**Kick-off: tape-guided floor AGV**

The national postal operator is tendering for battery-powered floor AGVs to move crates between dock and sorting lines, work now done with hand carts. We plan for 200 a year.

**Work**
- Carry 360 kg; 500 kg gross, vehicle included.
- 0.5 m/s, with starts on 2 % ramps.
- Crate stacks stand on 800 × 600 mm. Staff load by hand, so the load surface is at most 450 mm high.
- An 8-hour shift per charge. The depots' chargers serve 12 V lead-acid blocks, which one person changes: 25 kg each at most.
- Ten selectable stations.

**Site**
- Existing magnetic guide tape, 30 mm wide. Marker strips, 50 mm wide, are centred 250 mm to its left, seen in the direction of travel.
- Dry halls, 5 to 40 °C, with floor dips up to 10 mm.
- At most 1,000 mm wide, 1,600 long and 1,700 high, stowed for travel.

**People**
- EN ISO 3691-4 applies.
- With the power off, one person must free the vehicle for pushing, without tools and with at most 150 N of hand force.
- Depot fitters do repairs with hand tools. The tender asks for wearing parts from general trade stock for ten years.

**Money**
Works cost is to stay under €6,500, with €20,000 for all tooling.

**Means**
We have a general metalworking shop with machining, sheet work, welding, coating and assembly. Regular suppliers cover castings, forgings, mouldings, extrusions, rubber, plastics, springs, plating and circuit boards.

The designer's answer:

## What the floor and the cargo ask

The cargo weighs 360 × 9.81 = 3,530 N. That leaves 140 kg for the vehicle. I size the drive for 520 kg, because the vehicle may come out heavy.

Starting on the ramp takes 102 N for the grade, 102 N for rolling at 0.02 and 104 N to gain 0.2 m/s²: 308 N in all. The driven wheels must keep their grip in a 10 mm dip, whatever the cargo weighs.

## Choices of layout

| Question | Taken | Weighed | Why it loses |
|---|---|---|---|
| Load frame | Welded steel ladder under a clamped aluminium pipe frame | Pipe throughout | Half the cargo on one 28 mm pipe over 955 mm gives 211 N m, about 200 MPa and 20 mm of sag |
| Steering | Two driven wheels on a free swivel, fixed rear wheels | One driven, steered wheel | That wheel needs 308 N × 0.0625 m = 19 N m, more than the 16 N m peak that a 100 W gearmotor gives through its chain, and steering needs a motor of its own |
| Motors | One ahead of the axle and one behind, with chains | In line on the wheel axis | Two 210 mm gearmotors need 420 mm; the tyres leave 268 |
| Drive suspension | Scissor links | Sliding posts | The 512 N peak pull acts 190 mm below the middle of a guide 55 mm long; at a friction of 0.15 that holds back about 530 N of the 640 N of spring |
| Batteries | Ahead of the deck | Under the deck | The side members shut them in, so cargo and deck must come off |

The deck is 700 × 945 mm. About 914 mm of its length is clear behind the post notches. Its top is at 384 mm: a pipe level at 270, one at 350, then 14 mm of pipe radius and 20 mm of deck.

## Keeping the empty tail down

The batteries stand over the front casters. Without ballast the empty cart would be light at the rear when braking. A 550 × 70 × 45 mm steel bar, 13.6 kg, goes under the tail. I estimate 217 N on the rear wheels of the empty cart at rest, to be tested.

About 175 N on the top rail can still lift those wheels. Two 6 mm skids, welded to the front cross member, therefore reach under the nose, 185 mm ahead of where the front casters touch the floor. They hang 20 mm above it: a dip under the front casters takes 12 of that, since the nose overhangs them, and a 2 % ramp 4. They touch down after 6° of tilt, and I estimate that tipping the cart further takes about 500 N.

## Grip, steering and release

Four 150 mm casters carry the cargo; two springs press only the drive down. Each is compressed from 113 to 77 mm at 8.8 N/mm, giving about 640 N together. With the drive's own weight, the tyres press with about 840 N, or 660 N in a 10 mm dip.

| Axis | Needs | Has |
|---|---|---|
| Each drive wheel | 9.6 N m | 0.32 N m × 20 × 2 × 0.83 = 10.6 N m rated; 16 peak |
| Swivel, ±90° | 512 N × 114.5 mm over 23 mm of bearing spacing: about 2.8 kN with the direct load | Two 6005 bearings, about 6.5 kN static |
| Axle rock, ±2° | Both tyres pressing alike | 5 mm up or down at each tyre |
| Drive lift | 990 N of spring and 200 N of weight | 35 mm crank, 420 mm lever: about 65 N before cable friction, since the crank's arm shortens as the pull grows |

A difference in wheel speed turns the swivel. The links are 190 mm between rods and sit on squares, so each pair and its two rods form one frame against leaning. The tray travels 12 mm down and 20 up.

The chains run beside the tyres, where they could draw fingers in. A folded 1.5 mm guard on each side of the motor box covers chain and sprockets. From above and all round, no gap is over 10 mm; the box's open underside is 16 mm off the floor. The guard is pushed on past the wheel's hub and held by two screws.

A sheathed cable lifts the drive. Its nipple hangs 12 mm below a keyhole plate, so the suspension moves without bending the rope. The lever passes dead centre and rests on a stop pin, held by the cable.

## Processes for 200 a year

The tooling limit rules out press tools and our own pipe clamps. Flat parts are therefore lasered and folded, and clamps are bought. Folds that meet carry bend reliefs, and nuts are clinched in where a spanner can't reach.

| Pieces | Material | Process |
|---|---|---|
| Frame members; tail weight | S235 | Sawn, drilled, coated; members welded |
| Pads, bearers, stays, skids | S235 | Lasered, folded or tapped, welded |
| Frame pipes, bumper rail | 6063-T6 | Extrusion, sawn, anodised |
| Deck, battery floor | HDPE | Routed |
| Apron, bumper carrier, scanner and plug brackets, chain guards, control housings, desk | DC01 | Lasered, folded, coated or zinc plated |
| Motor box, tray, stop plate | S235, 3 mm | Lasered, folded (the stop plate stays flat), coated |
| Top plate | S355, 3 mm | The same, front corners welded |
| Scissor links | S355, 8 and 4 mm | Lasered, broached, zinc plated |
| Lever parts, hangers, tower bracket, chassis plate | S235 | Lasered or sawn, plated or coated |
| Kingpin, axle, rods, wheel sprockets | C45 | Turned or ground; teeth milled |
| Spacers, liners, sleeves, seats | S235 or 11SMnPb30 | Turned, zinc plated |
| Swivel housing, carrier, cap | 6061-T6 | Turned, milled |
| Wheel hubs; tyres | Cast iron; natural rubber | Sand cast and turned; cured on the hub |
| Motor covers | 1050 aluminium | Spun |
| Sensor brackets; guide case | 304; ABS | Lasered and folded; milled |
| Springs, bushes, magnet holder | Spring steel, bronze, brass | Coiled; turned |
| Bumper rubber and caps; overlay | EPDM; PET | Rubber extruded; caps and overlay cut |
| Circuit boards | FR4 | Etched, populated |

HDPE grows about 1 mm toward its outer screws between 20 and 40 °C. Each screw therefore clamps a steel sleeve with 1.25 mm of play round it. Bolts through pipes also pass steel liners, so that they don't crush the wall.

Gearmotors, chains, bearings, casters, batteries, pipe clamps, scanner, safety relay and switches are bought.

## Power and stopping

Two 12 V, 68 Ah blocks in series hold 1,632 Wh. A shift at an estimated mean of 120 W takes 960 Wh, or 59 %.

The stop button and the bumper each act on a safety relay through two channels. It opens the motor contactor and the rail that feeds the brakes and gate drivers, so no processor stands in the way. The scanner's inner field, 0.4 m deep, drops the same rail. At rated braking torque the cart needs 0.5² ÷ (2 × 340/520) = 0.19 m, plus reaction. What the spring brakes alone achieve has to be tested.

The drive cable lies round the swivel housing like a clock spring, so the swivel's turn is spread along its length. The motors and sensors have keyed plugs inside the motor box, reached from below.

## Building it and reaching it again

1. Weld and coat the ladder; build the drive separately.
2. Bolt casters, tail weight and drive underneath.
3. Fit lower pipes, scanner, apron and bumper, then the battery floor, the upper pipes and posts, the deck and the top rails.
4. Hang the control unit, desk, tower and lever.
5. Run the cables, and set the batteries in last.

A battery is lifted 74 mm to clear the front pipe and drawn forward. The control cover comes off with screws, and four bolts hold the drive. A chain guard comes off before its wheel.

## Check against the brief

| Target | Verdict |
|---|---|
| 500 kg gross with 360 kg cargo | **Missed on present estimate**: the pieces sum to about 161 kg against 140, so 521 kg gross. 21 kg, plus what the changes below add, must come out of frame, deck and batteries. A lighter deck and frame press less on the rear wheels, and smaller batteries hold less for the shift: work out both again, then weigh the first cart. If it can't, will the buyer take less cargo or a higher gross? |
| Strength under 360 kg | Side members met: 211 N m from the cargo gives about 35 MPa at the nut holes, against a yield of 235. Pipes, clamps and the deck's creep are still to be worked out, then load-tested |
| 0.5 m/s; 2 % starts | Met by calculation: 3,060 rpm ÷ 40 on a 125 mm wheel gives 0.50 m/s; 10.6 N m against 9.6. Grip to be tested: 0.37 needed on an even ramp, 0.47 in a dip |
| 8-hour shift | To be tested; 59 % of charge estimated |
| 25 kg blocks for 12 V chargers | Met, 23.5 kg |
| 800 × 600 mm; 450 mm high | Met, 914 × 700 behind the notches; 384 |
| 1,000 × 1,600 × 1,700 mm | Met: 865 over the bumper, 1,408 with the lever hanging, 1,514 |
| 10 mm dips | Travel met, 12 mm |
| Tape and markers | Sensor positions met: guide sensor central, marker sensor 249 mm to its left against 250; reading to be tested |
| Ten stations | Met, ten keys |
| Hand release, 150 N | To be tested; about 110 N estimated with friction |
| 5 to 40 °C | Deck play allows for it; the whole cart is to be tested |
| EN ISO 3691-4 | **Missed as drawn**: the scanner has no stated performance level. The rest is to be assessed with the changes below |
| Repairs with hand tools | Partly met: units are screwed, clamped or plugged in, but the pressed-in bearings need a press. Depots must hold spare wheels and swivels with bearings fitted |
| Trade-stock wearing parts | Partly met: bearings, chains, casters and batteries are standard; the drive tyres, cured on their hubs, the wheel sprockets and the bronze pivot bushes are ours. The links and lever must be redrawn for stock bushes, and the hubs must be redrawn for a trade tyre, still to be found, and a stock 26-tooth sprocket, which depots must get ready bored and drilled |
| Cost and tooling | Not costed: parts, labour and tooling must be priced against €6,500 and €20,000 before release. Served by the unpowered swivel, bought clamps, and lasered and folded sheet |

Each of these weak spots calls for a change:
- The bumper is a last resort: at 32 mm deep it has no stroke to stop the cart in. A toe can also pass under it, 75 mm off the floor, and meet the edge of a skid 55 mm behind its face before it trips. A safety scanner of performance level d, set low enough to see a person lying on the floor and cutting the rail through two channels, must replace the present one, at a price still to be costed. The model that follows has none of the changes called for here and in the table; the scanner, lever and its damper, links, desk, top plate, wheel hubs, mass and costing hold up its release.
- The lever has no catch or damper and must be led down by hand, against about 20 J. A damper that acts only on the way down must take that up; its size and its place on the bracket are to be worked out.
- The hanging lever's knob stands 115 mm ahead of the bumper's face, and the desk's lower edge 10 mm, so either can strike a person first. Both must be redrawn to stay behind that face, and the lever's hand force worked out again.
- A stall with the drive swivelled across may just yield one relief in the top plate. The tab beside it must be widened or the plate thickened, and the stress there recalculated.

design.py (build123d, millimetres) builds the pieces and their assembly, and ends with product, the parts list, where each made piece names the folder of its shop programs. Its other words: bodies: what moves as one, the first standing still; joins: how the copies of a body hold; joints: a tree, each at 0 in the pose drawn; stops: copies that meet at the end of a range; loops: pins that close a linkage; couples: gears, screws, belts and cables; rolls: how it runs on the floor; springs: their two ends; cables: drawn only; order: each copy with the way it comes from, and how far; show: about six seconds of the product at work; along: threaded on before the wire is fixed; carries: the load of its use; yearly: how many are made in a year; spec: the ratings, loads, sizes and flows of such a product; drives: what moves each axis; tools: tool points with their payload. Part 1 of 6:

FILE: design.py
"""Tape-guided floor AGV, 500 kg gross: a pipe cart with a sprung, swivelling two-wheel drive unit under it.

x across, y from the front hoop to the rear, z up from the floor. It travels toward -y.
"""
from functools import cache
from math import cos, pi, radians, sin, sqrt, tan

from build123d import *


RIGHT, LEFT, REAR, FRONT, UP, DOWN = (1, 0, 0), (-1, 0, 0), (0, 1, 0), (0, -1, 0), (0, 0, 1), (0, 0, -1)
BOTH = (1, -1)
STANDING = (Align.CENTER, Align.CENTER, Align.MIN)
HANGING = (Align.CENTER, Align.CENTER, Align.MAX)
CLEAR = {3: 3.4, 4: 4.5, 5: 5.5, 6: 6.6, 8: 9}  # clearance holes
CLINCH = {3: (4.2, 6.3, 1.5), 4: (5.4, 7.9, 2), 5: (6.4, 8.7, 2), 6: (8.7, 11, 4)}  # hole, body, height
RIVET_NUT = {5: (7, 10), 6: (9, 12)}  # hole, length as set
STANDOFF_D, WASHER, WIDE_WASHER = 4.2, (6.4, 12, 1.6), (6.4, 18, 1.6)  # ISO 7089 and ISO 7093, M6
GUIDE_WASHER, ROD_WASHER = (5.3, 10, 1), (8.4, 16, 1.6)  # ISO 7089, M5 and M8
SMALL_WAY, LARGE_WAY, PLUG_WAY = 9, 12, 17  # holes for slit grommets, which go on after the plug has passed

# ---- Pipe system: 28 mm pipe with four dovetail ribs
PIPE_R, VALLEY_R, BORE_R = 14, 12, 10.3
RIB_TIP, RIB_ROOT = 5.5, 4.5  # half widths
SOCKET = 27  # from the crossing pipe's axis to the end of the held pipe
SLEEVE_R, SLIT = 17, 0.5
JAW_FOOT, JAW_HALF, TEE_END = 9.6, 18.5, 46
CLAMP_AT, CLAMP_SEAT, CLAMP_POCKET, CLAMP_CORE = 20, 10, 9.5, 3.2
ELBOW_R, ELBOW_END, ELBOW_SCREW = 25, 57, 14
LINER_D, LINER_BORE, LINER_LENGTH, LINER_FLANGE, LINER_RIM = 8, CLEAR[6], 27.8, 12, 1  # keeps a bolt from crushing the pipe
LINER_HOLE, PIPE_PLUG = LINER_D + 0.3, 8

# ---- Pipe frame
POST_X, HOOP_Y, END_Y = 336, 255, 1176
LOW_Z, LEVEL, RAIL_Z, TOP_Z = 270, 80, 755, 1135
UP_Z = LOW_Z + LEVEL
CROSS_Y = (HOOP_Y, 565, 875)
UPRIGHT_X = 117
BRIDGE_X = 225  # a third bridge stands in the middle under the cargo
PIPE_NUT_X = 175  # near the bridges, where the pipes bend least
FULL_PIPE, LOWER_PIPE = 2 * (POST_X + PIPE_R), 560
CROSS_PIPE, SIDE_PIPE = 2 * (POST_X - SOCKET), END_Y - 2 * SOCKET
POST_PIPE, SHORT_PIPE = TOP_Z - UP_Z - 2 * SOCKET, HOOP_Y - 2 * SOCKET
POST_Z = (TOP_Z + UP_Z) / 2

# ---- Deck and battery floor
DECK_FRONT, DECK_LENGTH, DECK_CORNER = 245, 945, 25
DECK_T, FLOOR_T = 20, 16
POST_NOTCH, UPRIGHT_NOTCH, BRIDGE_NOTCH, NOTCH_R, RELIEF_DEEP = (128, 62), (42, 62), (46, 70), 8, 4
DECK_SCREWS_XY = [(s * x, y) for x, y in ((POST_X, CROSS_Y[1]), *((PIPE_NUT_X, y) for y in (*CROSS_Y[1:], END_Y))) for s in BOTH]
RELIEF_AT, RELIEF, RELIEF_R = 30, (38, 24), 6  # over the connectors
TEE_RELIEFS = [(s * (POST_X - RELIEF_AT), y, *RELIEF, RELIEF_R) for y in CROSS_Y[1:] for s in BOTH] + [(s * POST_X, END_Y - RELIEF_AT, *RELIEF[::-1], RELIEF_R) for s in BOTH]
FLOOR_HALF, FLOOR_FRONT, FLOOR_REAR, FLOOR_POCKET_D = 315, -10, 268, 14
FLOOR_POCKET_DEEP, WELL, WELL_DEEP = 5, (274, 170, 6), 4  # room for screw heads; the wells that the batteries stand in
FLOOR_SLOT = (115, 219, 76, 32, 10)  # x, y, length, width and corner radius of the cable way
# Each screw is tightened on a steel sleeve, under whose flange the plastic slides: it grows 1 mm toward its outer screws between 20 and 40 deg C
DECK_SLEEVE_D, DECK_SLEEVE_LENGTH, DECK_SLEEVE_FLANGE, DECK_SLEEVE_RIM, DECK_PLAY = 8, 14, 16, 1.5, 2.5
SLIP_HOLE, SINK_D = DECK_SLEEVE_D + DECK_PLAY, DECK_SLEEVE_FLANGE + DECK_PLAY

# ---- Underframe
TUBE_W, TUBE_H, SIDE_WALL, CROSS_WALL = 30, 60, 3, 2
MEMBER_X, MEMBER_FRONT, MEMBER_LENGTH = 260, -9, 1200
MEMBER_TOP = LOW_Z - PIPE_R
CASTER_Y, REAR_WHEEL_Y = 105, 1060  # the casters swing just clear of the apron
DRIVE_Y = 335  # as far forward as the casters' swing allows, so that the springs leave weight on the rear wheels of the empty cart
MEMBER_Y = (CASTER_Y, 535, REAR_WHEEL_Y)
# The batteries stand over the casters; a bar under the tail keeps the rear wheels of the empty cart down when it brakes
TAIL_WEIGHT, TAIL_Y, TAIL_PITCH = (2 * MEMBER_X + TUBE_W, 70, 45), 1155, 26
PAD_T = 8
PAD_Z = MEMBER_TOP - TUBE_H - PAD_T
CASTER_HOLES, PAD_SIZE = (105, 80), (135, 110)  # top plate of a 150 mm industrial caster, ISO 22883
CASTER_D, CASTER_TRAIL, CASTER_SWING = 150, 40, 115  # the last is the radius kept free at the apron's foot
BEARER_W, BEARER_LENGTH = 50, MEMBER_Y[1] - MEMBER_Y[0] + TUBE_W
BEARER_Y = (MEMBER_Y[0] + MEMBER_Y[1]) / 2
STAY_X, STAY_W, STAY_T, STAY_KNEE, STAY_SLOPE, STAY_TRAVEL = 90, 40, 4, 16, 55, 4
# The skids catch the empty cart when its top rail is pushed forward; 20 off the floor, they clear a 10 mm dip and the foot of a 2% ramp
SKID_X, SKID_T, SKID_ROOT_Y = 130, 6, CASTER_Y - TUBE_W / 2
SKID_EDGE = [(SKID_ROOT_Y, 180), (SKID_ROOT_Y, 250), (64, 250), (18, 180), (18, 94), (-45, 45), (-45, 20), (20, 20)]
MARKER_Y, MARKER_PITCH, MARKER_TOP, MARKER_T = 700, 30, 48, 4
MARKER_IN, MARKER_HOLES, MARKER_W, MARKER_RISE, MARKER_REACH, MARKER_TRAVEL = 26, 36, 56, 18, 44, 10

# ---- Apron, scanner, bumper
NOSE_T, APRON_Y, APRON_HALF, APRON_H = 2, -20, 315, 152
APRON_HEAD, APRON_FOOT, APRON_NOTCH_Y, CARRIER_BACK, CARRIER_HEM, BRACKET_HEAD, BRACKET_DROP = 34, 32, 10, 12, 12, 30, 116  # flanges
OPENING_HALF, OPENING_H, EYE_X, EYE_DOWN, EYE_D = 78, 86, 286, 36, 22
APRON_BOLT_X, SCANNER_BOLT_X = 150, 20
CARRIER_SCREWS_XY = [(s * x, y) for x, y in ((306, -8.5), (STAY_X, 0)) for s in BOTH]
NOSE_BOLT_X = [s * x for x in (SCANNER_BOLT_X, APRON_BOLT_X, MEMBER_X) for s in BOTH]
SCANNER_Y, SCANNER_Z, SCANNER_PITCH, SCANNER_LEAD = -16, 213, 56, 15
CARRIER_Z = MEMBER_TOP - APRON_H
CARRIER_HALF, BUMPER_Y, BUMPER_Z = 323, -68, 89
BUMPER_LENGTH, BUMPER_DEEP, BUMPER_H, CAP_T = 861, 32, 28, 2
RAIL_T, RAIL_BOLT_X, STRIP_LEAD_X = 12, (-290, -100, 100, 290), 40

# ---- Batteries: two 12 V blocks
BATTERY_X, BATTERY_Y, BATTERY_Z = 156, 109, LOW_Z + PIPE_R + FLOOR_T - WELL_DEEP
BATTERY_H, POLE_X, POLE_Y, POLE_Z, POLE_D, PLUG_PITCH = 194, 113, -56, 184, 17, 10.4

# ---- Control unit
CASE_W, CASE_H, CASE_D, CASE_T, COVER_T = 260, 265, 110, 2, 1.5
CASE_BACK, CASE_Z = 140, 892
LIP_H, TAB_H, TAB_END = 20, 24, -35  # the flanges that take the cover's screws
LIP_SCREW_X, LIP_SCREW_Z = 90, (LIP_H - CASE_H) / 2
TAB_SCREW_Y, TAB_SCREW_Z = (-98, -46), (CASE_H - TAB_H) / 2
HANGER_T, HANGER_W, HANGER_WEB, HANGER_X, HANGER_Z = 3, 30, 72, 30, 80
ENTRY_X, ENTRY_Y, ENTRY_PITCH, ENTRY_SCREW, ENTRY_W, ENTRY_T = -20, -55, 18, 64, 52, 5
SERVICE_XY, M16_HOLE = (-70, -50), 16.5  # the service socket in the roof
SOUNDER_Z, SOUNDER_PITCH = -19, 70
SIDE_SCREW_Y, SIDE_SCREW_Z = -64, (-47, -108)  # on the cover's left side
CHASSIS_SIZE, CHASSIS_DROP, CHASSIS_T, BOARD_LIFT, PCB_T = (246, 234), 6, 5, 9, 1.6
CONTROL_BOARD, CONTROL_AT = (150, 90), (-42, 63)
DRIVER_BOARD, DRIVER_AT = (72, 84), ((-81, -32), (-3, -32))
BOARD_INSET = 4.5
CONTROL_SOCKETS = {  # on the board
    "left driver": (-53, -38), "tower": (-30, -38), "panel": (1, -38), "console": (30, -38), "right driver": (52, -38),
    "scanner": (-50, -24), "marker": (-25, -24), "drive": (0, -24), "safety": (40, -24), "contactor": (58, -22), "battery": (58, -6), "converter": (58, 10), "service": (-54, 38)}
DRIVER_SOCKETS = {"command": (-14, 36), "feedback": (12, 36), "motor": (-12, -35), "supply": (17, -35), "brake": (28, 18)}
CONVERTER_AT, RELAY_AT, CONTACTOR_AT, FUSE_AT, BRANCH_AT = (66, 58), (110, 58), (96, -30), (53, -30), (97, -96)
BLOCK_AT, DRIVE_BLOCK_AT = (25, -100), (-70, -100)
CONVERTER_FEET, SWITCH_FEET, BRANCH_FEET, BLOCK_FEET, FOOT_T, BLOCK_WAY, BLOCK_TOP = 88, 60, 40, 80, 5.5, 11, 22
RELAY_SHOULDER, RELAY_ROW, RELAY_WAY, BRANCH_ROW, BRANCH_WAY = 62, 31, 5, 10, 14  # where their terminals lie
GEAR_SCREWS_XY = [(x + s * dx / 2, y + s * dy / 2) for (x, y), dx, dy in (
    (CONVERTER_AT, 0, CONVERTER_FEET), (RELAY_AT, 0, CONVERTER_FEET), (CONTACTOR_AT, 0, SWITCH_FEET), (FUSE_AT, 0, SWITCH_FEET), (BRANCH_AT, 0, BRANCH_FEET),
    (BLOCK_AT, BLOCK_FEET, 0), (DRIVE_BLOCK_AT, BLOCK_FEET, 0)) for s in BOTH]

# ---- Desk: switch panel and station console, in the desk's plane (x across, y up the slope)
DESK_Y, DESK_Z, DESK_SLOPE, DESK_T = -10, 1160, 45, 3
PANEL_HALF, PANEL_H = UPRIGHT_X - PIPE_R, 141
CONSOLE_W, CONSOLE_L, CONSOLE_H, CONSOLE_BASE_H = 235, 97, 32, 20
CHEEK_FRONT, CHEEK_DEEP = 34, 123
DESK_CHEEK = [(CHEEK_FRONT, -85), (72, -CHEEK_DEEP), (84, -CHEEK_DEEP), (CONSOLE_L, -110)]
DESK_BOLT_Y = (85, 120)  # along the tie pipes
STOP_AT, ROCKER_AT, LAMP_AT, PLUG_AT, START_AT = (-2, -88), (-51, -98), (-51, -54), (48, -65), (48, -112)
TOGGLE_X, TOGGLE_Y = 91, -48
SWITCH_HOLE, LAMP_HOLE, TOGGLE_HOLE, ROCKER_HOLE = 22.5, 8.2, 6.2, (18, 48)  # the first to IEC 60947-5-1
PANEL_SCREWS_XY = [(s * 87, y) for y in (-84, -125) for s in BOTH]
SWITCH_BOX_HALF, SWITCH_BOX_Y, SWITCH_BOX_DEEP, LIGHT_T = 75, (-135, -37), 62, 1.5
SWITCH_RIM, SWITCH_RIM_END = 96, -74
STRIP_AT, SWITCH_CABLE_AT, STOP_CABLE_AT, SOUNDER_CABLE_AT, TOGGLE_LEAD = (25, -50), (-24, -52), (24, -86), (62, -122), (-52, -42)
KEY_Y, LED_Y, KEY_PITCH, KEY_SIZE = 58.5, 74, 19.3, (16, 11)
KEY_X = [(k - 4.5) * KEY_PITCH for k in range(10)]
LED_X = [KEY_X[k] for k in (0, 1, 2, 4, 5)]
OVERLAY, OVERLAY_Y, OVERLAY_T = (208, 50), 66, 0.5
KEY_BOARD, KEY_BOARD_Y, KEY_BOARD_DOWN = (210, 46), 64, 10
KEY_POSTS_XY = [(x, y) for x in (-98, 0, 98) for y in (46, 82)]
CONSOLE_SCREW_Y, CONSOLE_SCREW_Z, CONSOLE_FOOT_XY, CONSOLE_CABLE_AT = (20, 77), 12, [(70, 25), (-70, 25)], (35, 28)

# ---- Signal tower
TOWER_Y, TOWER_FOOT, TOWER_BOLT_Z, TOWER_T, TOWER_W = 305, 945, (914, 892), 6, 36
TOWER_D, TOWER_POLE, TOWER_BODY, LENS_H, TOWER_CAP = 40, 272, 176, 37, 10
LENS_Z = TOWER_POLE + TOWER_BODY
ROD_TOP = LENS_Z + 3 * LENS_H + 6  # of the centre rod

# ---- Lift lever
PIVOT_X, PIVOT_Y, PIVOT_Z = 280, 8, 988
LEVER_ANGLE, LEVER_LENGTH = 29, 420
LEVER_SWING = 125  # ends 31 deg past the crank's dead centre, with more than 25 for fingers to the top rail and its elbow (ISO 13854)
CRANK_R, CRANK_LEAD, PULL_LENGTH, SLIDER_Y, SLOT_SPARE = 35, 46, 110, 14, 1.5
DOWEL_D, DOWEL_HOLE = 8, 7.96  # hardened pins, pressed
ARM_T, ARM_HALF, ARM_END, ARM_GAP = 4, 12, 255, 12.5
BAR_T, BAR_START, BAR_END, BLOCK_H = 3, 138, 388, 24
BLOCK_W = 2 * (ARM_GAP - BAR_T)
ARM_BOLTS = (150, 185, 223)
STOP_ALONG, HEEL_DOWN, HEEL_W, HEEL_PAD = 48, 32, 14, (30, 5, 20)  # a pin ends the swing up; a heel on each arm ends the swing down, on a buffer
CHEEK_HALF, BRACKET_T, BRACKET_BACK, BRACKET_TOP, PLATE_T = 21, 3, 32, 60, 4
ANCHOR, ANCHOR_Z, ANCHOR_TAP = (2 * (CHEEK_HALF - BRACKET_T) - 0.1, 20, 12), -166, 10  # the block between the cheeks that the sheath bears on
PLATE_FOOT, PLATE_EDGE, PLATE_FRONT, PLATE_MITRE = -96, -26, -20, (24, 44)
CHEEK_FOOT, CHEEK_BOSS = ANCHOR_Z - 12, 19
CHEEK_FRONT_Y, CHEEK_SCREW_Y, CHEEK_SCREW_Z = -16, 20, (50, 2, -46)
CHEEK_EDGE = [(CHEEK_FRONT_Y, BRACKET_TOP), (CHEEK_FRONT_Y, 0), (-11, -40), (0, -70), (0, CHEEK_FOOT)]
BRACKET_SCREW_Z, LEVER_BOLT_Z = (40, -60), (1021, 906)
PULL_T, PULL_W, CRANK_BOSS, CLEVIS_LENGTH = 4, 18, 10, 32
LIFT_WIRE, SHEATH_D, WIRE_SLIT = 3, 7, 4  # steel rope in a PTFE-lined sheath, bought ready-made with its ends and adjusters on
PIN_GROOVE, PIN_CLIP_D, PIN_CLIP_T, PIN_CLIP_X = 7, 14, 0.9, CHEEK_HALF + 0.3  # DIN 6799 7
ADJUSTER_THREAD, ADJUSTER_OUT, ADJUSTER_HEAD = 28, 10, 20  # M10 x 1; it stands so far out of its seat, and sets 5 each way

# ---- Drive unit, about its swivel axis
DRIVE_T, HAT_TOP = 3, 230
HAT_HALF, FLANGE_HALF, HAT_FRONT, HAT_REAR, HAT_TAIL = 100, 160, -120, 145, 170
HAT_DEEP = HAT_TOP - PAD_Z + DRIVE_T
HAT_CORNER, HAT_BORE, TAIL_W = 12, 76, 44
WINDOW_Y, WINDOW_W, WINDOW_DEEP, ROD_TAB_H = (-83, 89), 50, 32, 30  # the tabs for the rods are folded from these windows
HAT_SEAM, TAB_RELIEF = 0.3, 8  # the root gap of the front corners' welds; the width of the round-ended reliefs beside the tabs
ROD_TAB_Y = [(y - WINDOW_W / 2 + ahead, y + WINDOW_W / 2 - TAB_RELIEF) for y, ahead in zip(WINDOW_Y, (0, TAB_RELIEF))]
RELIEF_Y = (ROD_TAB_Y[0][1] + TAB_RELIEF / 2, ROD_TAB_Y[1][0] - TAB_RELIEF / 2, ROD_TAB_Y[1][1] + TAB_RELIEF / 2)
ARCH_W, ARCH_DOWN, FRONT_ARCH = 26, 28, (180, 24, 28)  # width, depth of the crown, and the front arch's corner radius
SIDE_HOLE, SPARE_HOLES_XY, FLANGE_HOLE_X, FLANGE_HOLE_Y = (131, -19), ((-38, 120), (0, 120)), 151, (-75, 0, 92)
TRANSIT_HOLE, TRANSIT_HOLES_XY, TRAY_HOLE_XY = 10, ((-24, -71), (24, 71)), (-44, -98)
DRIVE_BOLT_X, DRIVE_BOLT_Y = 142, (-95, 115)
TRAY_Z, TRAY_HALF, TRAY_H, TRAY_FRONT, TRAY_REAR, TRAY_CORNER = 143, 62, 35, -108, 130, 3
TONGUE, TONGUE_X = (40, 24), 22
ROD_D, ROD_Y, UPPER_ROD_Z, LOWER_ROD_Z = 12, 92, 212, 166
LINK_LENGTH, LINK_W, LINK_T, INNER_LINK_T, LINK_GAP, LINK_CORNER = 190, 22, 4, 8, 0.5, 3
ROD_THREAD, ROD_SQUARE, ROD_TIP, SQUARE_SHORT, SQUARE_PLAY = 8, 8, 12.5, 0.5, 0.05  # M8; the tip beyond the link; the square ends short of the link's face
INNER_LINK_X = TRAY_HALF + LINK_GAP
OUTER_LINK_X = INNER_LINK_X + INNER_LINK_T + LINK_GAP
LIFT, DROOP = 20, 12  # the wheels follow a dip of 10
BUSH_D, BUSH_BORE, BUSH_BODY, BUSH_LENGTH, BUSH_FLANGE = 12, 6.2, 4.7, 6, 18
SPRING_Y, SPRING_D, SPRING_WIRE, SPRING_COILS, SPRING_FREE = 63, 36, 4, 9, 113  # 8.8 N/mm each: 640 N together at rest, 990 N lifted
SEAT_T, SEAT_D, SEAT_SPIGOT, SEAT_H = 2, 38, 27, 12
SPRING_Z = TRAY_Z + DRIVE_T + SEAT_T
SPRING_FITTED = HAT_TOP - DRIVE_T - SEAT_T - SPRING_Z
YOKE = (30, 160, 10)  # the lift cable's sheath bears on it, over both springs
# The cable's nipple hangs free under a keyhole plate on the tray, so that the tray rises and drops without moving the cable.
LIFT_PLATE, LIFT_SPACER, STUD_D, STUD_LENGTH, KEYHOLE_Y, KEYHOLE_W = (60, 60, 4), (CLEAR[6], 11, 44), 8, 10, -12, 4.5
LIFT_PLATE_Z = TRAY_Z + DRIVE_T + LIFT_SPACER[2]
SWIVEL_RANGE, STOP_PIN_R, STOP_SLEEVE_D, STOP_SLEEVE_H = 90, 137, 10, 40
STOP_SLEEVE_BORE, STOP_FOOT_D, STOP_FOOT_H, STOP_ARM_W = 6.2, 18, 3, (30, 14)  # the arms at root and tip
BOX_TOP, BOX_CLEAR, BOX_HALF, BOX_END = 115, 16, 85, 152
MOTOR_TRAVEL, SHAFT_WAY, SIGHT_HOLE, SIGHT_AT = 4, 42, 13, (32, 32)
FRONT_HOLES_XZ = ((-74, 98), (74, 68), (74, 31))
HOUSING_D, HOUSING_H = 150, 18
HOUSING_SCREWS, HOUSING_TAP = (104, 60), 13
# The housing rocks about the carrier of the swivel's bearings on two pins that lie fore and aft, so that both wheels press alike on an uneven floor.
ROCK_Z, ROCK_RANGE, ROCK_PIN, ROCK_HOLE = 124.5, 2, 35, 7.98
ROCK_BUSH_D, ROCK_BUSH_LENGTH, ROCK_BUSH_FLANGE, ROCK_BUSH_RIM = 10, 9.5, 15, 1
CRADLE_D, CRADLE_FLAT, CRADLE_BODY = 100, 47, 66  # the bearing carrier: its flange, the flats on that, its body
CRADLE_GAP = round(CRADLE_D / 2 * tan(radians(ROCK_RANGE)), 2)  # the flange's edge meets the box at the end of the range
RADIAL, WHEEL_BEARING = (25, 47, 12), (20, 42, 12)  # 6005, 6004: bore, outside, width
KINGPIN_SEAT, CRADLE_SEAT, HUB_SEAT = RADIAL[0] + 0.01, RADIAL[1] - 0.02, WHEEL_BEARING[1] - 0.015  # k5, N7, M7
RADIAL_Z, CRADLE_FOOT, KINGPIN_FOOT = (120, 97), 95, 94
KINGPIN_TOP, KINGPIN_SHOULDER = TRAY_Z - DRIVE_T, RADIAL_Z[0] + RADIAL[2]
KINGPIN_FLANGE, KINGPIN_FLANGE_T, KINGPIN_PILOT, KINGPIN_SCREW_R = 80, 6, 20, 32
MAGNET_D, MAGNET_H, HOLDER_D, HOLDER_OUT, HOLDER_STEM, ANGLE_GAP = 6, 3, 10, 7, 5, 1.5  # brass keeps the magnet 4 clear of the steel
MAGNET_Z = KINGPIN_FOOT - HOLDER_OUT
CAP_SCREW_R, CAP_TAP, CAP_FLANGE, ANGLE_PITCH = 28.5, 14, CRADLE_FOOT - MAGNET_Z + ANGLE_GAP, 32
CLIP_T, CLIP_GROOVE = 1.2, 1.3  # DIN 471
# The drive cable lies round the housing like a clock spring, from a clamp inside the box to one on top of the stop plate, where neither is in the way of its turns.
DRIVE_CABLE, SLEEVE_D, COIL_R, SLEEVE_START, ARM_CLAMP_XY = 11, 11.6, 101, 255, (108, 15)
CABLE_SLOT_XY, CABLE_SLOT_ANGLE, CABLE_SLOT, CABLE_SLOT_TRAVEL, CABLE_SLOPE = (48, 74), 140, 18, 20, 30  # the cable's sockets pass it one by one
BOX_CLAMP_YZ, BOX_CLAMP_LEAN = (21, 83), 35  # on the right wall
# The motors and sensors plug into keyed sockets in a bracket under the axle, where fingers reach them from below
PLUG_BRACKET_T, PLUG_BRACKET_HALF, PLUG_BRACKET_Z, PLUG_WALL_X, AXLE_NOTCH = 2, 38, (18, 57), 18, 28
PLUG_SCREW_Y, PLUG_SCREW_Z, SOCKET_FOOT = 20, 34, 26
MOTOR_PLUG, GUIDE_PLUG, ANGLE_PLUG = (10, 26), (8, 10), (6, 12)  # housings of 12, 4 and 3 ways: width and height
MOTOR_PLUG_Y, SENSOR_PLUG_Y, SOCKET_BACK, SOCKET_MOUTH, SOCKET_WALL, PLUG_BACK = 27, 9, 12, 14, 1.2, 26  # along a pair, from the socket's flange
CLAMP_BAND, CLAMP_W, CLAMP_TAB = 2, 12, 6  # DIN 3016
BEARER_CLAMPS_XY = ((130, 155), (159, 0))  # under and on the right bearer
COUPLING_D, COUPLING_HALF, COUPLING_Y = 26, 65, 30  # M23, in line
WHEEL_D, TYRE_W, RIM_D, HUB_X, HUB_LENGTH = 125, 38, 98, 111, 61
HUB_BOSS, HUB_LIP, HUB_SCREW_R, HUB_TAP, WEB_Z = 69, 2, 28, 14, (35, 42)
CHAIN_WAY_D, CHAIN_WAY_LENGTH = 66, 6  # turned, 2 clear of the chain's plates
AXLE_Z, AXLE_LENGTH = WHEEL_D / 2, 355
CLIP_X = HUB_X + HUB_LENGTH - HUB_LIP
SHIM_T = 1  # a pack that takes up the folded box's tolerance
SPACER_LENGTH = (CLIP_X - BOX_HALF - SHIM_T - 2 * WHEEL_BEARING[2]) / 2
CHAIN_PITCH, ROLLER_D, TOOTH_W, SEAT_R = 9.525, 6.35, 5.3, 3.25  # ISO 606 06B-1
MOTOR_TEETH, WHEEL_TEETH, CHAIN_CENTRES = 13, 26, 105
SHAFT_D, SHAFT_OFFSET, KEY_W, PINION_HUB, PINION_LENGTH = 15, 18, 5, 28, 20  # DIN 6885 key
MOTOR_Y, MOTOR_FRAME, MOTOR_HOLES, MOTOR_D, GEARHEAD_RATIO = CHAIN_CENTRES - SHAFT_OFFSET, 90, 73.5, 80, 20  # 90 mm gearhead: four holes on a 104 circle
GEARHEAD_L, STATOR_END, COVER_L, SPUN_T = 55, 146, 64, 1.2
MOTOR_FACE_X = BOX_HALF - DRIVE_T
# The chain guard's face lies between the tyre, 3 away, and the end of the other motor's cover, 1.5 away
GUARD_T, GUARD_X, GUARD_END, GUARD_REAR, GUARD_SLOT = 1.5, 131, 134, 85, 75
GUARD_SCREW_Y, GUARD_SCREW_Z = 143, 28  # the second from the axle's height
GUIDE_T, GUIDE_OUT, GUIDE_HALF, GUIDE_SHELF, GUIDE_FOOT = 2, 57, 68, 78, 20
GUIDE_TOP, GUIDE_TAB, GUIDE_TRAVEL, GUIDE_HOLES_XY = 107, -14, 8, ((-30, -22), (-6, -22))
GUIDE_SLOT_X, GUIDE_SLOT_Z, GUIDE_SCREW_X, GUIDE_SCREW_Z = (-2, 56), 95, 38, 60
GUIDE_CASE, GUIDE_POCKET, GUIDE_BOARD, GUIDE_BOARD_Z = (134, 50, 17), (124, 28, 13), (120, 24), 37
GUIDE_LEAD, GUIDE_LEAD_X, GUIDE_LEAD_Y, GUIDE_CORNER, POCKET_CORNER = 4, -40, -2, 2, 4  # the lead is soldered to the board and potted with it
GUIDE_PARTS = (((0, 8), (114, 2, 7.5)), ((0, 6), (118, 6, 1.4)), ((-12, -5), (34, 7, 1.8)))
GUIDE_RELIEF = (116, 20, 2)  # room for the sensors' leads


def rod_span(lift):
    """Level distance between a scissor link's rods with the tray raised by lift."""
    return sqrt(LINK_LENGTH**2 - (UPPER_ROD_Z - LOWER_ROD_Z - lift) ** 2)


def lever_point(along, ahead=0, swing=0):
    """(y, z) from the pivot of a point along the lever and ahead of its centre line."""
    a = radians(LEVER_ANGLE + swing)
    return -along * sin(a) - ahead * cos(a), -along * cos(a) + ahead * sin(a)


CRANK = (CRANK_R * cos(radians(CRANK_LEAD)), CRANK_R * sin(radians(CRANK_LEAD)))
CRANK_YZ = lever_point(*CRANK)
SLIDER_Z = CRANK_YZ[1] - sqrt(PULL_LENGTH**2 - (SLIDER_Y - CRANK_YZ[0]) ** 2)
SLIDER_STROKE = -sqrt((PULL_LENGTH - CRANK_R) ** 2 - SLIDER_Y**2) - SLIDER_Z  # to the dead centre, which the lever passes
STOP_YZ = lever_point(STOP_ALONG, ARM_HALF + DOWEL_D / 2, LEVER_SWING)
SLOT_Y = (ROD_Y - rod_span(LIFT), ROD_Y - rod_span(-DROOP))


# ======== Features that many pieces share

def at(origin, z=UP, x=None):
    """A place with its z axis, and its x axis if that matters."""
    return Location(Plane(origin, x_dir=x, z_dir=z))


def grid(dx, dy):
    return [(sx * dx / 2, sy * dy / 2) for sx in BOTH for sy in BOTH]


def circle_of(r, count, start=0):
    return [(r * cos(radians(start + 360 * k / count)), r * sin(radians(start + 360 * k / count))) for k in range(count)]


def block(x, y, z, mode=Mode.ADD):
    """A box between two values on each axis."""
    with Locations(tuple(sum(span) / 2 for span in (x, y, z))):
        Box(*(abs(b - a) for a, b in (x, y, z)), mode=mode)


def boss(d, height, *places):
    with Locations(*places):
        Cylinder(d / 2, height, align=STANDING)


def drill(d, depth, *places):
    """Holes from each place down its z axis."""
    with Locations(*places):
        Cylinder(d / 2, depth, align=HANGING, mode=Mode.SUBTRACT)


def outline(plane, points, radius=0):
    with BuildSketch(plane) as sketch:
        Polygon(*points, align=None)
        if radius:
            fillet(sketch.vertices(), radius)
    return sketch.sketch


def rounded(plane, width, height, radius, *centres):
    with BuildSketch(plane) as sketch:
        with Locations(*(centres or [(0, 0)])):
            RectangleRounded(width, height, radius)
    return sketch.sketch


def slots(plane, travel, width, *centres, angle=0):
    with BuildSketch(plane) as sketch:
        with Locations(*centres):
            SlotCenterToCenter(travel, width, rotation=angle)
    return sketch.sketch


def half_section(points):
    """(r, z) points, to be revolved about z."""
    return outline(Plane.XZ, points)


def folded(plane, line, t):
    """Section of sheet t thick, folded along a centre line, with an inside radius of t."""
    line = [Vector(p) for p in line]
    normals = [(b - a).normalized().rotate(Axis.Z, 90) for a, b in zip(line, line[1:])]
    shifts = [normals[0], *((a + b) / (1 + a.dot(b)) for a, b in zip(normals, normals[1:])), normals[-1]]
    sides = {s: [p + n * s * t / 2 for p, n in zip(line, shifts)] for s in BOTH}
    with BuildSketch(plane) as sketch:
        Polygon(*sides[1], *sides[-1][::-1], align=None)
        for k in range(1, len(line) - 1):
            inside = 1 if normals[k - 1].cross(normals[k]).Z > 0 else -1
            for side, radius in ((inside, t), (-inside, 2 * t)):
                fillet(sketch.vertices().sort_by_distance(sides[side][k])[0], radius)
    return sketch.sketch


def across(y):
    """The plane of x and z at y; it extrudes toward -y."""
    return Plane.XZ.offset(-y)


# ======== Standard parts

def socket_key(flats, top, depth):
    with BuildSketch(Plane.XY.offset(top)) as key:
        RegularPolygon(flats / 2, 6, major_radius=False)
    extrude(key.sketch, -depth, mode=Mode.SUBTRACT)


def shank(d, length):
    return [(0, -length), (0.4 * d, -length), (d / 2, 0.1 * d - length)]


@cache
def cap_screw(d, length):
    head, key = {3: (5.5, 2.5), 4: (7, 3), 5: (8.5, 4), 6: (10, 5), 8: (13, 6)}[d]
    with BuildPart() as screw:
        revolve(half_section([*shank(d, length), (d / 2, 0), (head / 2, 0), (head / 2, 0.9 * d), (0.45 * head, d), (0, d)]), Axis.Z)
        socket_key(key, d, 0.55 * d)
    return screw.part


@cache
def button_screw(d, length):
    head, key = {4: (7.6, 2.5), 5: (9.5, 3), 6: (10.5, 4)}[d]
    with BuildPart() as screw:
        revolve(half_section([*shank(d, length), (d / 2, 0), (head / 2, 0), (head / 2, 0.1 * d), (0.42 * head, 0.3 * d), (0.23 * head, 0.55 * d), (0, 0.55 * d)]), Axis.Z)
        socket_key(key, 0.55 * d, 0.33 * d)
    return screw.part


@cache
def pan_screw(d, length):
    head, high = {3: (5.6, 2.4), 4: (8, 3.1), 5: (9.5, 3.7)}[d]
    with BuildPart() as screw:
        revolve(half_section([*shank(d, length), (d / 2, 0), (head / 2, 0), (head / 2, 0.45 * high), (0.3 * head, high), (0, high)]), Axis.Z)
        with Locations((0, 0, high)):
            for turn in (0, 90):
                Box(0.55 * head, 0.2 * d, 0.6 * high, rotation=(0, 0, turn), align=HANGING, mode=Mode.SUBTRACT)
    return screw.part


@cache
def set_screw(d, length):
    with BuildPart() as screw:
        revolve(half_section([*shank(d, length), (d / 2, 0), (0, 0)]), Axis.Z)
        socket_key(d / 2, 0, 0.45 * d)
    return screw.part


def hexagon(flats, height, z=0):
    with BuildSketch(Plane.XY.offset(z)) as sketch:
        RegularPolygon(flats / 2, 6, major_radius=False)
    extrude(sketch.sketch, height)


@cache
def hex_bolt(d, length):
    with BuildPart() as bolt:
        revolve(half_section([*shank(d, length), (d / 2, 0), (0, 0)]), Axis.Z)
        hexagon(*{6: (10, 4), 8: (13, 5.3)}[d])
    return bolt.part


@cache
def lock_nut(d):
    flats, body, high = {5: (8, 4.7, 6.2), 6: (10, 5.2, 7), 8: (13, 6.8, 9.2)}[d]
    with BuildPart() as nut:
        hexagon(flats, body)
        boss(0.9 * flats, high, (0, 0, 0))
        Hole(d / 2)
    return nut.part


@cache
def clinch_nut(d):
    hole, body, high = CLINCH[d]
    with BuildPart() as nut:
        revolve(half_section([(d / 2, -0.9), (hole / 2, -0.9), (hole / 2, 0), (body / 2, 0), (body / 2, high), (d / 2, high)]), Axis.Z)
    return nut.part


@cache
def rivet_nut(d):
    """Flush at z = 0."""
    hole, length = RIVET_NUT[d]
    with BuildPart() as nut:
        revolve(half_section([(d / 2, -length), (hole / 2 - 0.4, -length), (hole / 2, 0.4 - length), (hole / 2, 0), (d / 2, 0)]), Axis.Z)
    return nut.part


@cache
def ring(bore, outside, height):
    with BuildPart() as part:
        Cylinder(outside / 2, height, align=STANDING)
        Hole(bore / 2)
    return part.part


@cache
def pin(d, length):
    with BuildPart() as part:
        Cylinder(d / 2, length, align=STANDING)
        chamfer(part.edges().filter_by(GeomType.CIRCLE), min(0.6, length / 15))
    return part.part


@cache
def grommet(hole, length, cable_way=None):
    """Pushed into its hole toward -z. Its slit is left off"""
    bore, rim = cable_way / 2 if cable_way else hole / 2 - 1.3, hole / 2 + 1.5
    with BuildPart() as part:
        revolve(half_section([(bore, -length), (hole / 2 - 0.3, -length), (hole / 2, 0.3 - length), (hole / 2, 0), (rim, 0), (rim, 1), (rim - 0.6, 1.6), (bore + 0.6, 1.6), (bore, 1)]), Axis.Z)
    return part.part


def clamp_eye(d):
    """The middle of a P-clamp's eye, from under its screw."""
    return -d / 2 - CLAMP_BAND - CLAMP_TAB, 0, d / 2 + CLAMP_BAND


@cache
def p_clamp(d):
    """The cable runs along y."""
    x, _, z = clamp_eye(d)
    with BuildPart() as clamp:
        with BuildSketch(Plane.XZ), Locations((x, z)):
            Circle(z)
            with Locations((0, -z)):
                Rectangle(CLAMP_TAB - x, CLAMP_BAND, align=Align.MIN)
            Circle(d / 2, mode=Mode.SUBTRACT)
        extrude(amount=CLAMP_W / 2, both=True)
        drill(CLEAR[5], CLAMP_BAND, (0, 0, CLAMP_BAND))
    return clamp.part


def inner_ring(size):
    return ring(size[0], size[0] + 7, size[2])


def outer_ring(size):
    """With its balls and seals."""
    return ring(size[0] + 7.6, size[1], size[2])


@cache
def circlip(groove, outside):
    with BuildPart() as clip:
        Cylinder(outside / 2, CLIP_T, align=STANDING)
        Hole(groove / 2)
        block((0, outside), (-1, 1), (0, CLIP_T), Mode.SUBTRACT)
        drill(2, CLIP_T, *[((groove + outside) / 4 - 0.3, s * 2.8, CLIP_T) for s in BOTH])
    return clip.part


# ======== Underframe

def box_tube(wall, length):
    """Along z, the tall side along y."""
    with BuildPart() as tube:
        extrude(rounded(Plane.XY, TUBE_W, TUBE_H, 1.5 * wall), length)
        extrude(rounded(Plane.XY, TUBE_W - 2 * wall, TUBE_H - 2 * wall, 0.5 * wall), length, mode=Mode.SUBTRACT)
    return tube.part


MEMBER_HOLES = [at((0, TUBE_H / 2, y - MEMBER_FRONT), REAR) for y in (0, *CROSS_Y, END_Y)]
MEMBER_HOLES += [at((-TUBE_W / 2, 0, MARKER_Y + s * MARKER_PITCH / 2 - MEMBER_FRONT), LEFT) for s in BOTH]
MEMBER_HOLES += [at((0, -TUBE_H / 2, TAIL_Y + s * TAIL_PITCH / 2 - MEMBER_FRONT), FRONT) for s in BOTH]


def make_side_member():
    with BuildPart() as member:
        add(box_tube(SIDE_WALL, MEMBER_LENGTH))
        drill(RIVET_NUT[6][0], SIDE_WALL, *MEMBER_HOLES)
    return member.part


def make_cross_member():
    return box_tube(CROSS_WALL, 2 * MEMBER_X - TUBE_W)


def make_caster_pad():
    with BuildPart() as pad:
        extrude(rounded(Plane.XY, *PAD_SIZE, 8), PAD_T)
        drill(8, PAD_T, *[(x, y, PAD_T) for x, y in grid(*CASTER_HOLES)])
    return pad.part


def make_drive_bearer():
    with BuildPart() as bearer:
        extrude(rounded(Plane.XY, BEARER_W, BEARER_LENGTH, 4), PAD_T)
        drill(8, PAD_T, *[(0, DRIVE_Y + y - BEARER_Y, PAD_T) for y in DRIVE_BOLT_Y])
        drill(5, PAD_T, *[(x - DRIVE_BOLT_X, DRIVE_Y + y - BEARER_Y, PAD_T) for x, y in BEARER_CLAMPS_XY])
    return bearer.part


TAIL_HOLES = [(x, y, TAIL_WEIGHT[2] / 2) for x, y in grid(2 * MEMBER_X, TAIL_PITCH)]


def make_tail_weight():
    with BuildPart() as weight:
        Box(*TAIL_WEIGHT)
        drill(CLEAR[6], TAIL_WEIGHT[2], *TAIL_HOLES)
    return weight.part


def make_apron_stay():
    """From under the bumper carrier up to the front cross member; origin at its screw."""
    m, rise = STAY_T / 2, MEMBER_TOP - TUBE_H - CARRIER_Z + NOSE_T
    with BuildPart() as stay:
        extrude(folded(Plane.YZ, [(-CARRIER_BACK, -m), (STAY_KNEE, -m), (STAY_KNEE + rise / tan(radians(STAY_SLOPE)), rise - m), (CASTER_Y + TUBE_W / 2, rise - m)], STAY_T), STAY_W / 2, both=True)
        extrude(slots(Plane.XY, STAY_TRAVEL, CLEAR[5], (0, 0), angle=90), -STAY_T, mode=Mode.SUBTRACT)
    return stay.part


def make_skid():
    """It keeps the frame's y and z; its rear edge is welded to the front cross member and the drive bearer."""
    with BuildPart() as skid:
        extrude(outline(Plane.YZ, SKID_EDGE, 5), SKID_T / 2, both=True)
    return skid.part


def caster_top():
    extrude(rounded(Plane.XY, *PAD_SIZE, 10), -4)
    drill(CLEAR[8], 4, *grid(*CASTER_HOLES))


def caster_legs(top, trail):
    axle = CASTER_D / 2 - PAD_Z
    for s in BOTH:
        extrude(outline(Plane.YZ.offset(s * 29), [(-28, top), (28, top), (trail + 17, axle - 15), (trail - 17, axle - 15)], 3), 2, both=True)
    boss(12, 62, at((-31, trail, axle), RIGHT))
    boss(19, 5, *[at((s * 31, trail, axle), (s, 0, 0)) for s in BOTH])


def make_caster_plate():
    with BuildPart() as plate:
        caster_top()
        boss(76, 10, (0, 0, -14))
    return plate.part


def make_caster_fork():
    with BuildPart() as fork:
        boss(84, 10, (0, 0, -24))
        caster_legs(-18, CASTER_TRAIL)
    return fork.part


def make_fixed_fork():
    with BuildPart() as fork:
        caster_top()
        caster_legs(0, 0)
    return fork.part


def make_caster_wheel():
    r = CASTER_D / 2
    half = [(6.05, 26.5), (18, 26.5), (20, 7), (50, 7), (53, 21), (r - 4, 21), (r, 16)]
    with BuildPart() as wheel:
        revolve(half_section(half + [(x, -z) for x, z in half[::-1]]), Axis.Z)
    return wheel.part


def make_marker_bracket():
    """Origin on the side member's face, at the two screws."""
    m, foot = MARKER_T / 2, MARKER_TOP - (MEMBER_TOP - TUBE_H / 2)
    with BuildPart() as bracket:
        extrude(folded(Plane.XZ, [(m, MARKER_RISE), (m, foot + m), (-MARKER_REACH, foot + m)], MARKER_T), MARKER_W / 2, both=True)
        extrude(slots(Plane.YZ, MARKER_TRAVEL, CLEAR[6], *[(s * MARKER_PITCH / 2, 0) for s in BOTH], angle=90), MARKER_T, mode=Mode.SUBTRACT)
        drill(CLEAR[4], MARKER_T, *[(-MARKER_IN, s * MARKER_HOLES / 2, foot + MARKER_T) for s in BOTH])
        drill(PLUG_WAY, MARKER_T, (-MARKER_IN, 0, foot + MARKER_T))
    return bracket.part


def make_marker_sensor():
    with BuildPart() as sensor:
        extrude(rounded(Plane.XY, 30, MARKER_W, 3), -26)
        drill(4, 9, *[(0, s * MARKER_HOLES / 2, 0) for s in BOTH])
    return sensor.part


# ======== Pipes and their connectors

RIB_TIP_AT, RIB_ROOT_AT = sqrt(PIPE_R**2 - RIB_TIP**2), sqrt(VALLEY_R**2 - RIB_ROOT**2)
JAW_TOE = sqrt(VALLEY_R**2 - JAW_FOOT**2)


@cache
def pipe_section():
    rib = [(RIB_ROOT_AT, RIB_ROOT), (RIB_TIP_AT, RIB_TIP), (PIPE_R + 1, RIB_TIP)]
    with BuildSketch() as section:
        with PolarLocations(0, 4):
            Polygon(*[(x, -y) for x, y in rib], *rib[::-1], align=None)
        Circle(VALLEY_R)
        Circle(PIPE_R, mode=Mode.INTERSECT)
        Circle(BORE_R, mode=Mode.SUBTRACT)
    return section.sketch


# Length, then holes through the whole pipe for liners and holes in one rib for M5 rivet nuts, from the pipe's middle. All enter from +y.
PIPES = {
    "nose": (FULL_PIPE, NOSE_BOLT_X, ()),
    "lower": (LOWER_PIPE, (MEMBER_X, -MEMBER_X), (PIPE_NUT_X, -PIPE_NUT_X)),
    "end": (FULL_PIPE, (), (PIPE_NUT_X, -PIPE_NUT_X)),
    "cross": (CROSS_PIPE, (), (PIPE_NUT_X, -PIPE_NUT_X)),
    "side": (SIDE_PIPE, (), (CROSS_Y[1] - END_Y / 2,)),
    "top": (CROSS_PIPE, (), ()),
    "post": (POST_PIPE, (), ()),
    "lever": (POST_PIPE, [z - POST_Z for z in LEVER_BOLT_Z], ()),
    "tower": (POST_PIPE, [z - POST_Z for z in TOWER_BOLT_Z], ()),
    "upright": (POST_PIPE, [CASE_Z + s * HANGER_Z - POST_Z for s in BOTH], ()),
    "short": (SHORT_PIPE, (), ()),
    "tie": (SHORT_PIPE, [y - HOOP_Y / 2 for y in DESK_BOLT_Y], ()),
}


@cache
def pipe(kind):
    length, through, nuts = PIPES[kind]
    with BuildPart() as part:
        extrude(pipe_section(), length / 2, both=True)
        for z in through:
            drill(LINER_HOLE, 2 * PIPE_R, at((0, PIPE_R, z), REAR))
        for z in nuts:
            drill(RIVET_NUT[5][0], PIPE_R, at((0, PIPE_R, z), REAR))
    return part.part


def make_nose_pipe():
    return pipe("nose")


def make_lower_pipe():
    return pipe("lower")


def make_end_pipe():
    return pipe("end")


def make_cross_pipe():
    return pipe("cross")


def make_side_pipe():
    return pipe("side")


def make_top_rail():
    return pipe("top")


def make_post():
    return pipe("post")


def make_lever_post():
    return pipe("lever")


def make_tower_post():
    return pipe("tower")


def make_upright():
    return pipe("upright")


def make_short_pipe():
    return pipe("short")


def make_tie_pipe():
    return pipe("tie")


LINER_PROFILE = [(LINER_D / 2 - 0.15, -LINER_LENGTH), (LINER_D / 2, 0.5 - LINER_LENGTH), (LINER_D / 2, 0), (LINER_FLANGE / 2, 0)]


def make_pipe_liner():
    """Its flange lies on the pipe at z = 0, and is the bolt's washer."""
    with BuildPart() as liner:
        revolve(half_section([(LINER_BORE / 2, -LINER_LENGTH), *LINER_PROFILE, (LINER_FLANGE / 2, LINER_RIM), (LINER_BORE / 2, LINER_RIM)]), Axis.Z)
    return liner.part


# A connector is two like castings on either side of y = 0. Its jaw hooks the rib of a pipe along x; its sleeve runs along z.

@cache
def jaw_room():
    """What the crossing pipe's rib takes out of a jaw."""
    with BuildPart() as room:
        with BuildSketch(Plane.YZ):
            with BuildLine():
                RadiusArc((0, PIPE_R), (RIB_TIP, RIB_TIP_AT), PIPE_R)
                Line((RIB_TIP, RIB_TIP_AT), (RIB_ROOT, RIB_ROOT_AT))
                RadiusArc((RIB_ROOT, RIB_ROOT_AT), (JAW_TOE, JAW_FOOT), VALLEY_R)
                Polyline((JAW_TOE, JAW_FOOT), (JAW_TOE - 1, 0), (0, 0), (0, PIPE_R))
            make_face()
        extrude(amount=60, both=True)
    return room.part


@cache
def sleeve_room(end):
    """The bore for the held pipe, and the two pockets beside the screw's boss."""
    pockets = [(-20, 17), (-7, 17), (-7, SOCKET - 0.8), (7, SOCKET - 0.8), (7, 17), (20, 17), (20, end), (-20, end)]
    with BuildPart() as room:
        extrude(outline(Plane.XZ, pockets, 1), 16, dir=REAR, taper=3)
        Cylinder(PIPE_R, 2 * end, mode=Mode.INTERSECT)
    return room.part


@cache
def clamp_pocket():
    """The cored seat of the screw's head, with the cored lead of its hole; on the screw's axis."""
    seat, lead = CLAMP_POCKET / 2, CLAMP_CORE / 2
    with BuildPart() as pocket:
        revolve(half_section([(0, 0), (lead, 0), (lead + 0.4, CLAMP_SEAT), (seat, CLAMP_SEAT), (seat + 0.5, 18), (0, 18)]), Axis.Z)
    return pocket.part


@cache
def jaw_end(end):
    """Jaw, neck and sleeve up to end."""
    side = [(SLIT, JAW_FOOT), (JAW_TOE, JAW_FOOT), (8.8, 10), (17.5, 18.7), (17.5, end - 0.5), (SLIT, end)]
    with BuildPart() as part:
        Cylinder(SLEEVE_R, end, align=STANDING)
        extrude(outline(across(SLIT), [(-JAW_HALF, 8), (JAW_HALF, 8), (JAW_HALF, 19), (13, 26), (-13, 26), (-JAW_HALF, 19)]), 9, dir=REAR, taper=3)
        extrude(outline(Plane.YZ, side), 20, both=True, mode=Mode.INTERSECT)
        add([jaw_room(), sleeve_room(60)], mode=Mode.SUBTRACT)
    return part.part


TEE_SCREWS = [at((0, 0, CLAMP_AT), REAR)]
BRIDGE_SCREWS = [at((0, 0, z), REAR) for z in (CLAMP_AT, LEVEL - CLAMP_AT)]
ELBOW_SCREWS = [at((ELBOW_SCREW, 0, ELBOW_SCREW), REAR)]

@cache
def tee_casting():
    with BuildPart() as tee:
        add(jaw_end(TEE_END))
        with Locations(*TEE_SCREWS):
            add(clamp_pocket(), mode=Mode.SUBTRACT)
    return tee.part


@cache
def bridge_casting():
    with BuildPart() as bridge:
        add(jaw_end(TEE_END))
        split(bisect_by=Plane.XY.offset(LEVEL / 2), keep=Keep.BOTTOM)
        mirror(about=Plane.XY.offset(LEVEL / 2))
        with Locations(*BRIDGE_SCREWS):
            add(clamp_pocket(), mode=Mode.SUBTRACT)
    return bridge.part


def elbow_run(bend_r, leg_r, end):
    """A round bar along the elbow's centre line: legs along x and z."""
    with BuildPart() as run:
        with BuildSketch(Plane.XY.offset(ELBOW_R)):
            Circle(bend_r)
        revolve(axis=Axis((ELBOW_R, 0, ELBOW_R), FRONT), revolution_arc=90)
        boss(2 * leg_r, end - ELBOW_R, at((0, 0, ELBOW_R), UP, RIGHT), at((ELBOW_R, 0, 0), RIGHT, UP))
    return run.part


@cache
def elbow_room():
    with BuildPart() as room:
        add(elbow_run(PIPE_R, PIPE_R, ELBOW_END + 40))
        with Locations(*ELBOW_SCREWS):
            Cone(6.5, 7.5, 16, align=STANDING, mode=Mode.SUBTRACT)
    return room.part


@cache
def elbow_casting():
    with BuildPart() as elbow:
        add(elbow_run(SLEEVE_R, SLEEVE_R, ELBOW_END + 1))
        extrude(outline(across(SLIT), [(-30, -30), (ELBOW_END, -30), (ELBOW_END, ELBOW_END), (-30, ELBOW_END)]), 20, dir=REAR, taper=2, mode=Mode.INTERSECT)
        add(elbow_room(), mode=Mode.SUBTRACT)
        with Locations(*ELBOW_SCREWS):
            add(clamp_pocket(), mode=Mode.SUBTRACT)
    return elbow.part


def connector(casting, screws, d):
    """The cap is drilled clear, the body is tapped."""
    with BuildPart() as half:
        add(casting)
        with Locations(*screws):
            Hole(d / 2)
    return half.part


def make_tee_cap():
    return connector(tee_casting(), TEE_SCREWS, CLEAR[5])


def make_tee_body():
    return connector(tee_casting(), TEE_SCREWS, 5)


def make_bridge_cap():
    return connector(bridge_casting(), BRIDGE_SCREWS, CLEAR[5])


def make_bridge_body():
    return connector(bridge_casting(), BRIDGE_SCREWS, 5)


def make_elbow_cap():
    return connector(elbow_casting(), ELBOW_SCREWS, CLEAR[5])


def make_elbow_body():
    return connector(elbow_casting(), ELBOW_SCREWS, 5)


TIE_T, TIE_W, BUNDLE_D, BARREL_D, BARREL_LENGTH = 1.2, 4.8, 26, 15, 46


def pipe_tie(reach, width, corner):
    """Round the pipe, with a loop that reaches so far beyond it toward +x."""
    with BuildPart() as tie:
        for grow, mode in ((TIE_T, Mode.ADD), (0, Mode.SUBTRACT)):
            with BuildSketch():
                Circle(PIPE_R + grow)
                with Locations(((PIPE_R + reach) / 2, 0)):
                    RectangleRounded(PIPE_R + reach + 2 * grow, width + 2 * grow, corner + grow)
            extrude(amount=TIE_W / 2, both=True, mode=mode)
        block((-PIPE_R - 7, -PIPE_R - 0.5), (-3.5, 3.5), (-3.5, 3.5))
    return tie.part


def make_cable_tie():
    return pipe_tie(10, 16, 4)


def make_coupling_tie():
    return pipe_tie(BARREL_D, BARREL_D, BARREL_D / 2 - 0.1)


def make_bundle_tie():
    with BuildPart() as tie:
        Cylinder(BUNDLE_D / 2 + TIE_T, TIE_W)
        block((-3.5, 3.5), (BUNDLE_D / 2, BUNDLE_D / 2 + 7), (-3.5, 3.5))
        Hole(BUNDLE_D / 2)
    return tie.part


def make_console_coupling():
    """A mated pair of M12 plugs, along z."""
    r, end = BARREL_D / 2, BARREL_LENGTH / 2
    half = [(r - 1, 0), (r, 1), (r, 12), (r - 1, 13), (r - 1.5, end - 2), (4, end), (0, end)]
    with BuildPart() as coupling:
        revolve(half_section(half + [(x, -z) for x, z in half[:0:-1]]), Axis.Z)
    return coupling.part


def make_cable_clip():
    """Stuck on at z = 0; the cable runs along y."""
    with BuildPart() as clip:
        extrude(rounded(Plane.XY, 20, 20, 2), 2.5)
        extrude(rounded(Plane.XZ, 16.4, 16, 3, (0, 8)), 2.4, both=True)
        extrude(rounded(Plane.XZ, 14, 12.4, 2, (0, 8.7)), 2.4, both=True, mode=Mode.SUBTRACT)
    return clip.part


# ======== Deck and battery floor; both keep the frame's x and y, and have their underside at z = 0

def counterbores(points, top):
    with Locations(*[(x, y, top) for x, y in points]):
        CounterBoreHole(SLIP_HOLE / 2, SINK_D / 2, top - DECK_SLEEVE_LENGTH)


DECK_SLEEVE_PROFILE = [(DECK_SLEEVE_D / 2 - 0.3, -DECK_SLEEVE_LENGTH), (DECK_SLEEVE_D / 2, 0.3 - DECK_SLEEVE_LENGTH), (DECK_SLEEVE_D / 2, 0), (DECK_SLEEVE_FLANGE / 2, 0)]


def make_deck_sleeve():
    """Its flange lies in the counterbore at z = 0, and its foot on the pipe's nut."""
    bore = CLEAR[5] / 2
    with BuildPart() as sleeve:
        revolve(half_section([(bore, -DECK_SLEEVE_LENGTH), *DECK_SLEEVE_PROFILE, (DECK_SLEEVE_FLANGE / 2, DECK_SLEEVE_RIM), (bore, DECK_SLEEVE_RIM)]), Axis.Z)
    return sleeve.part
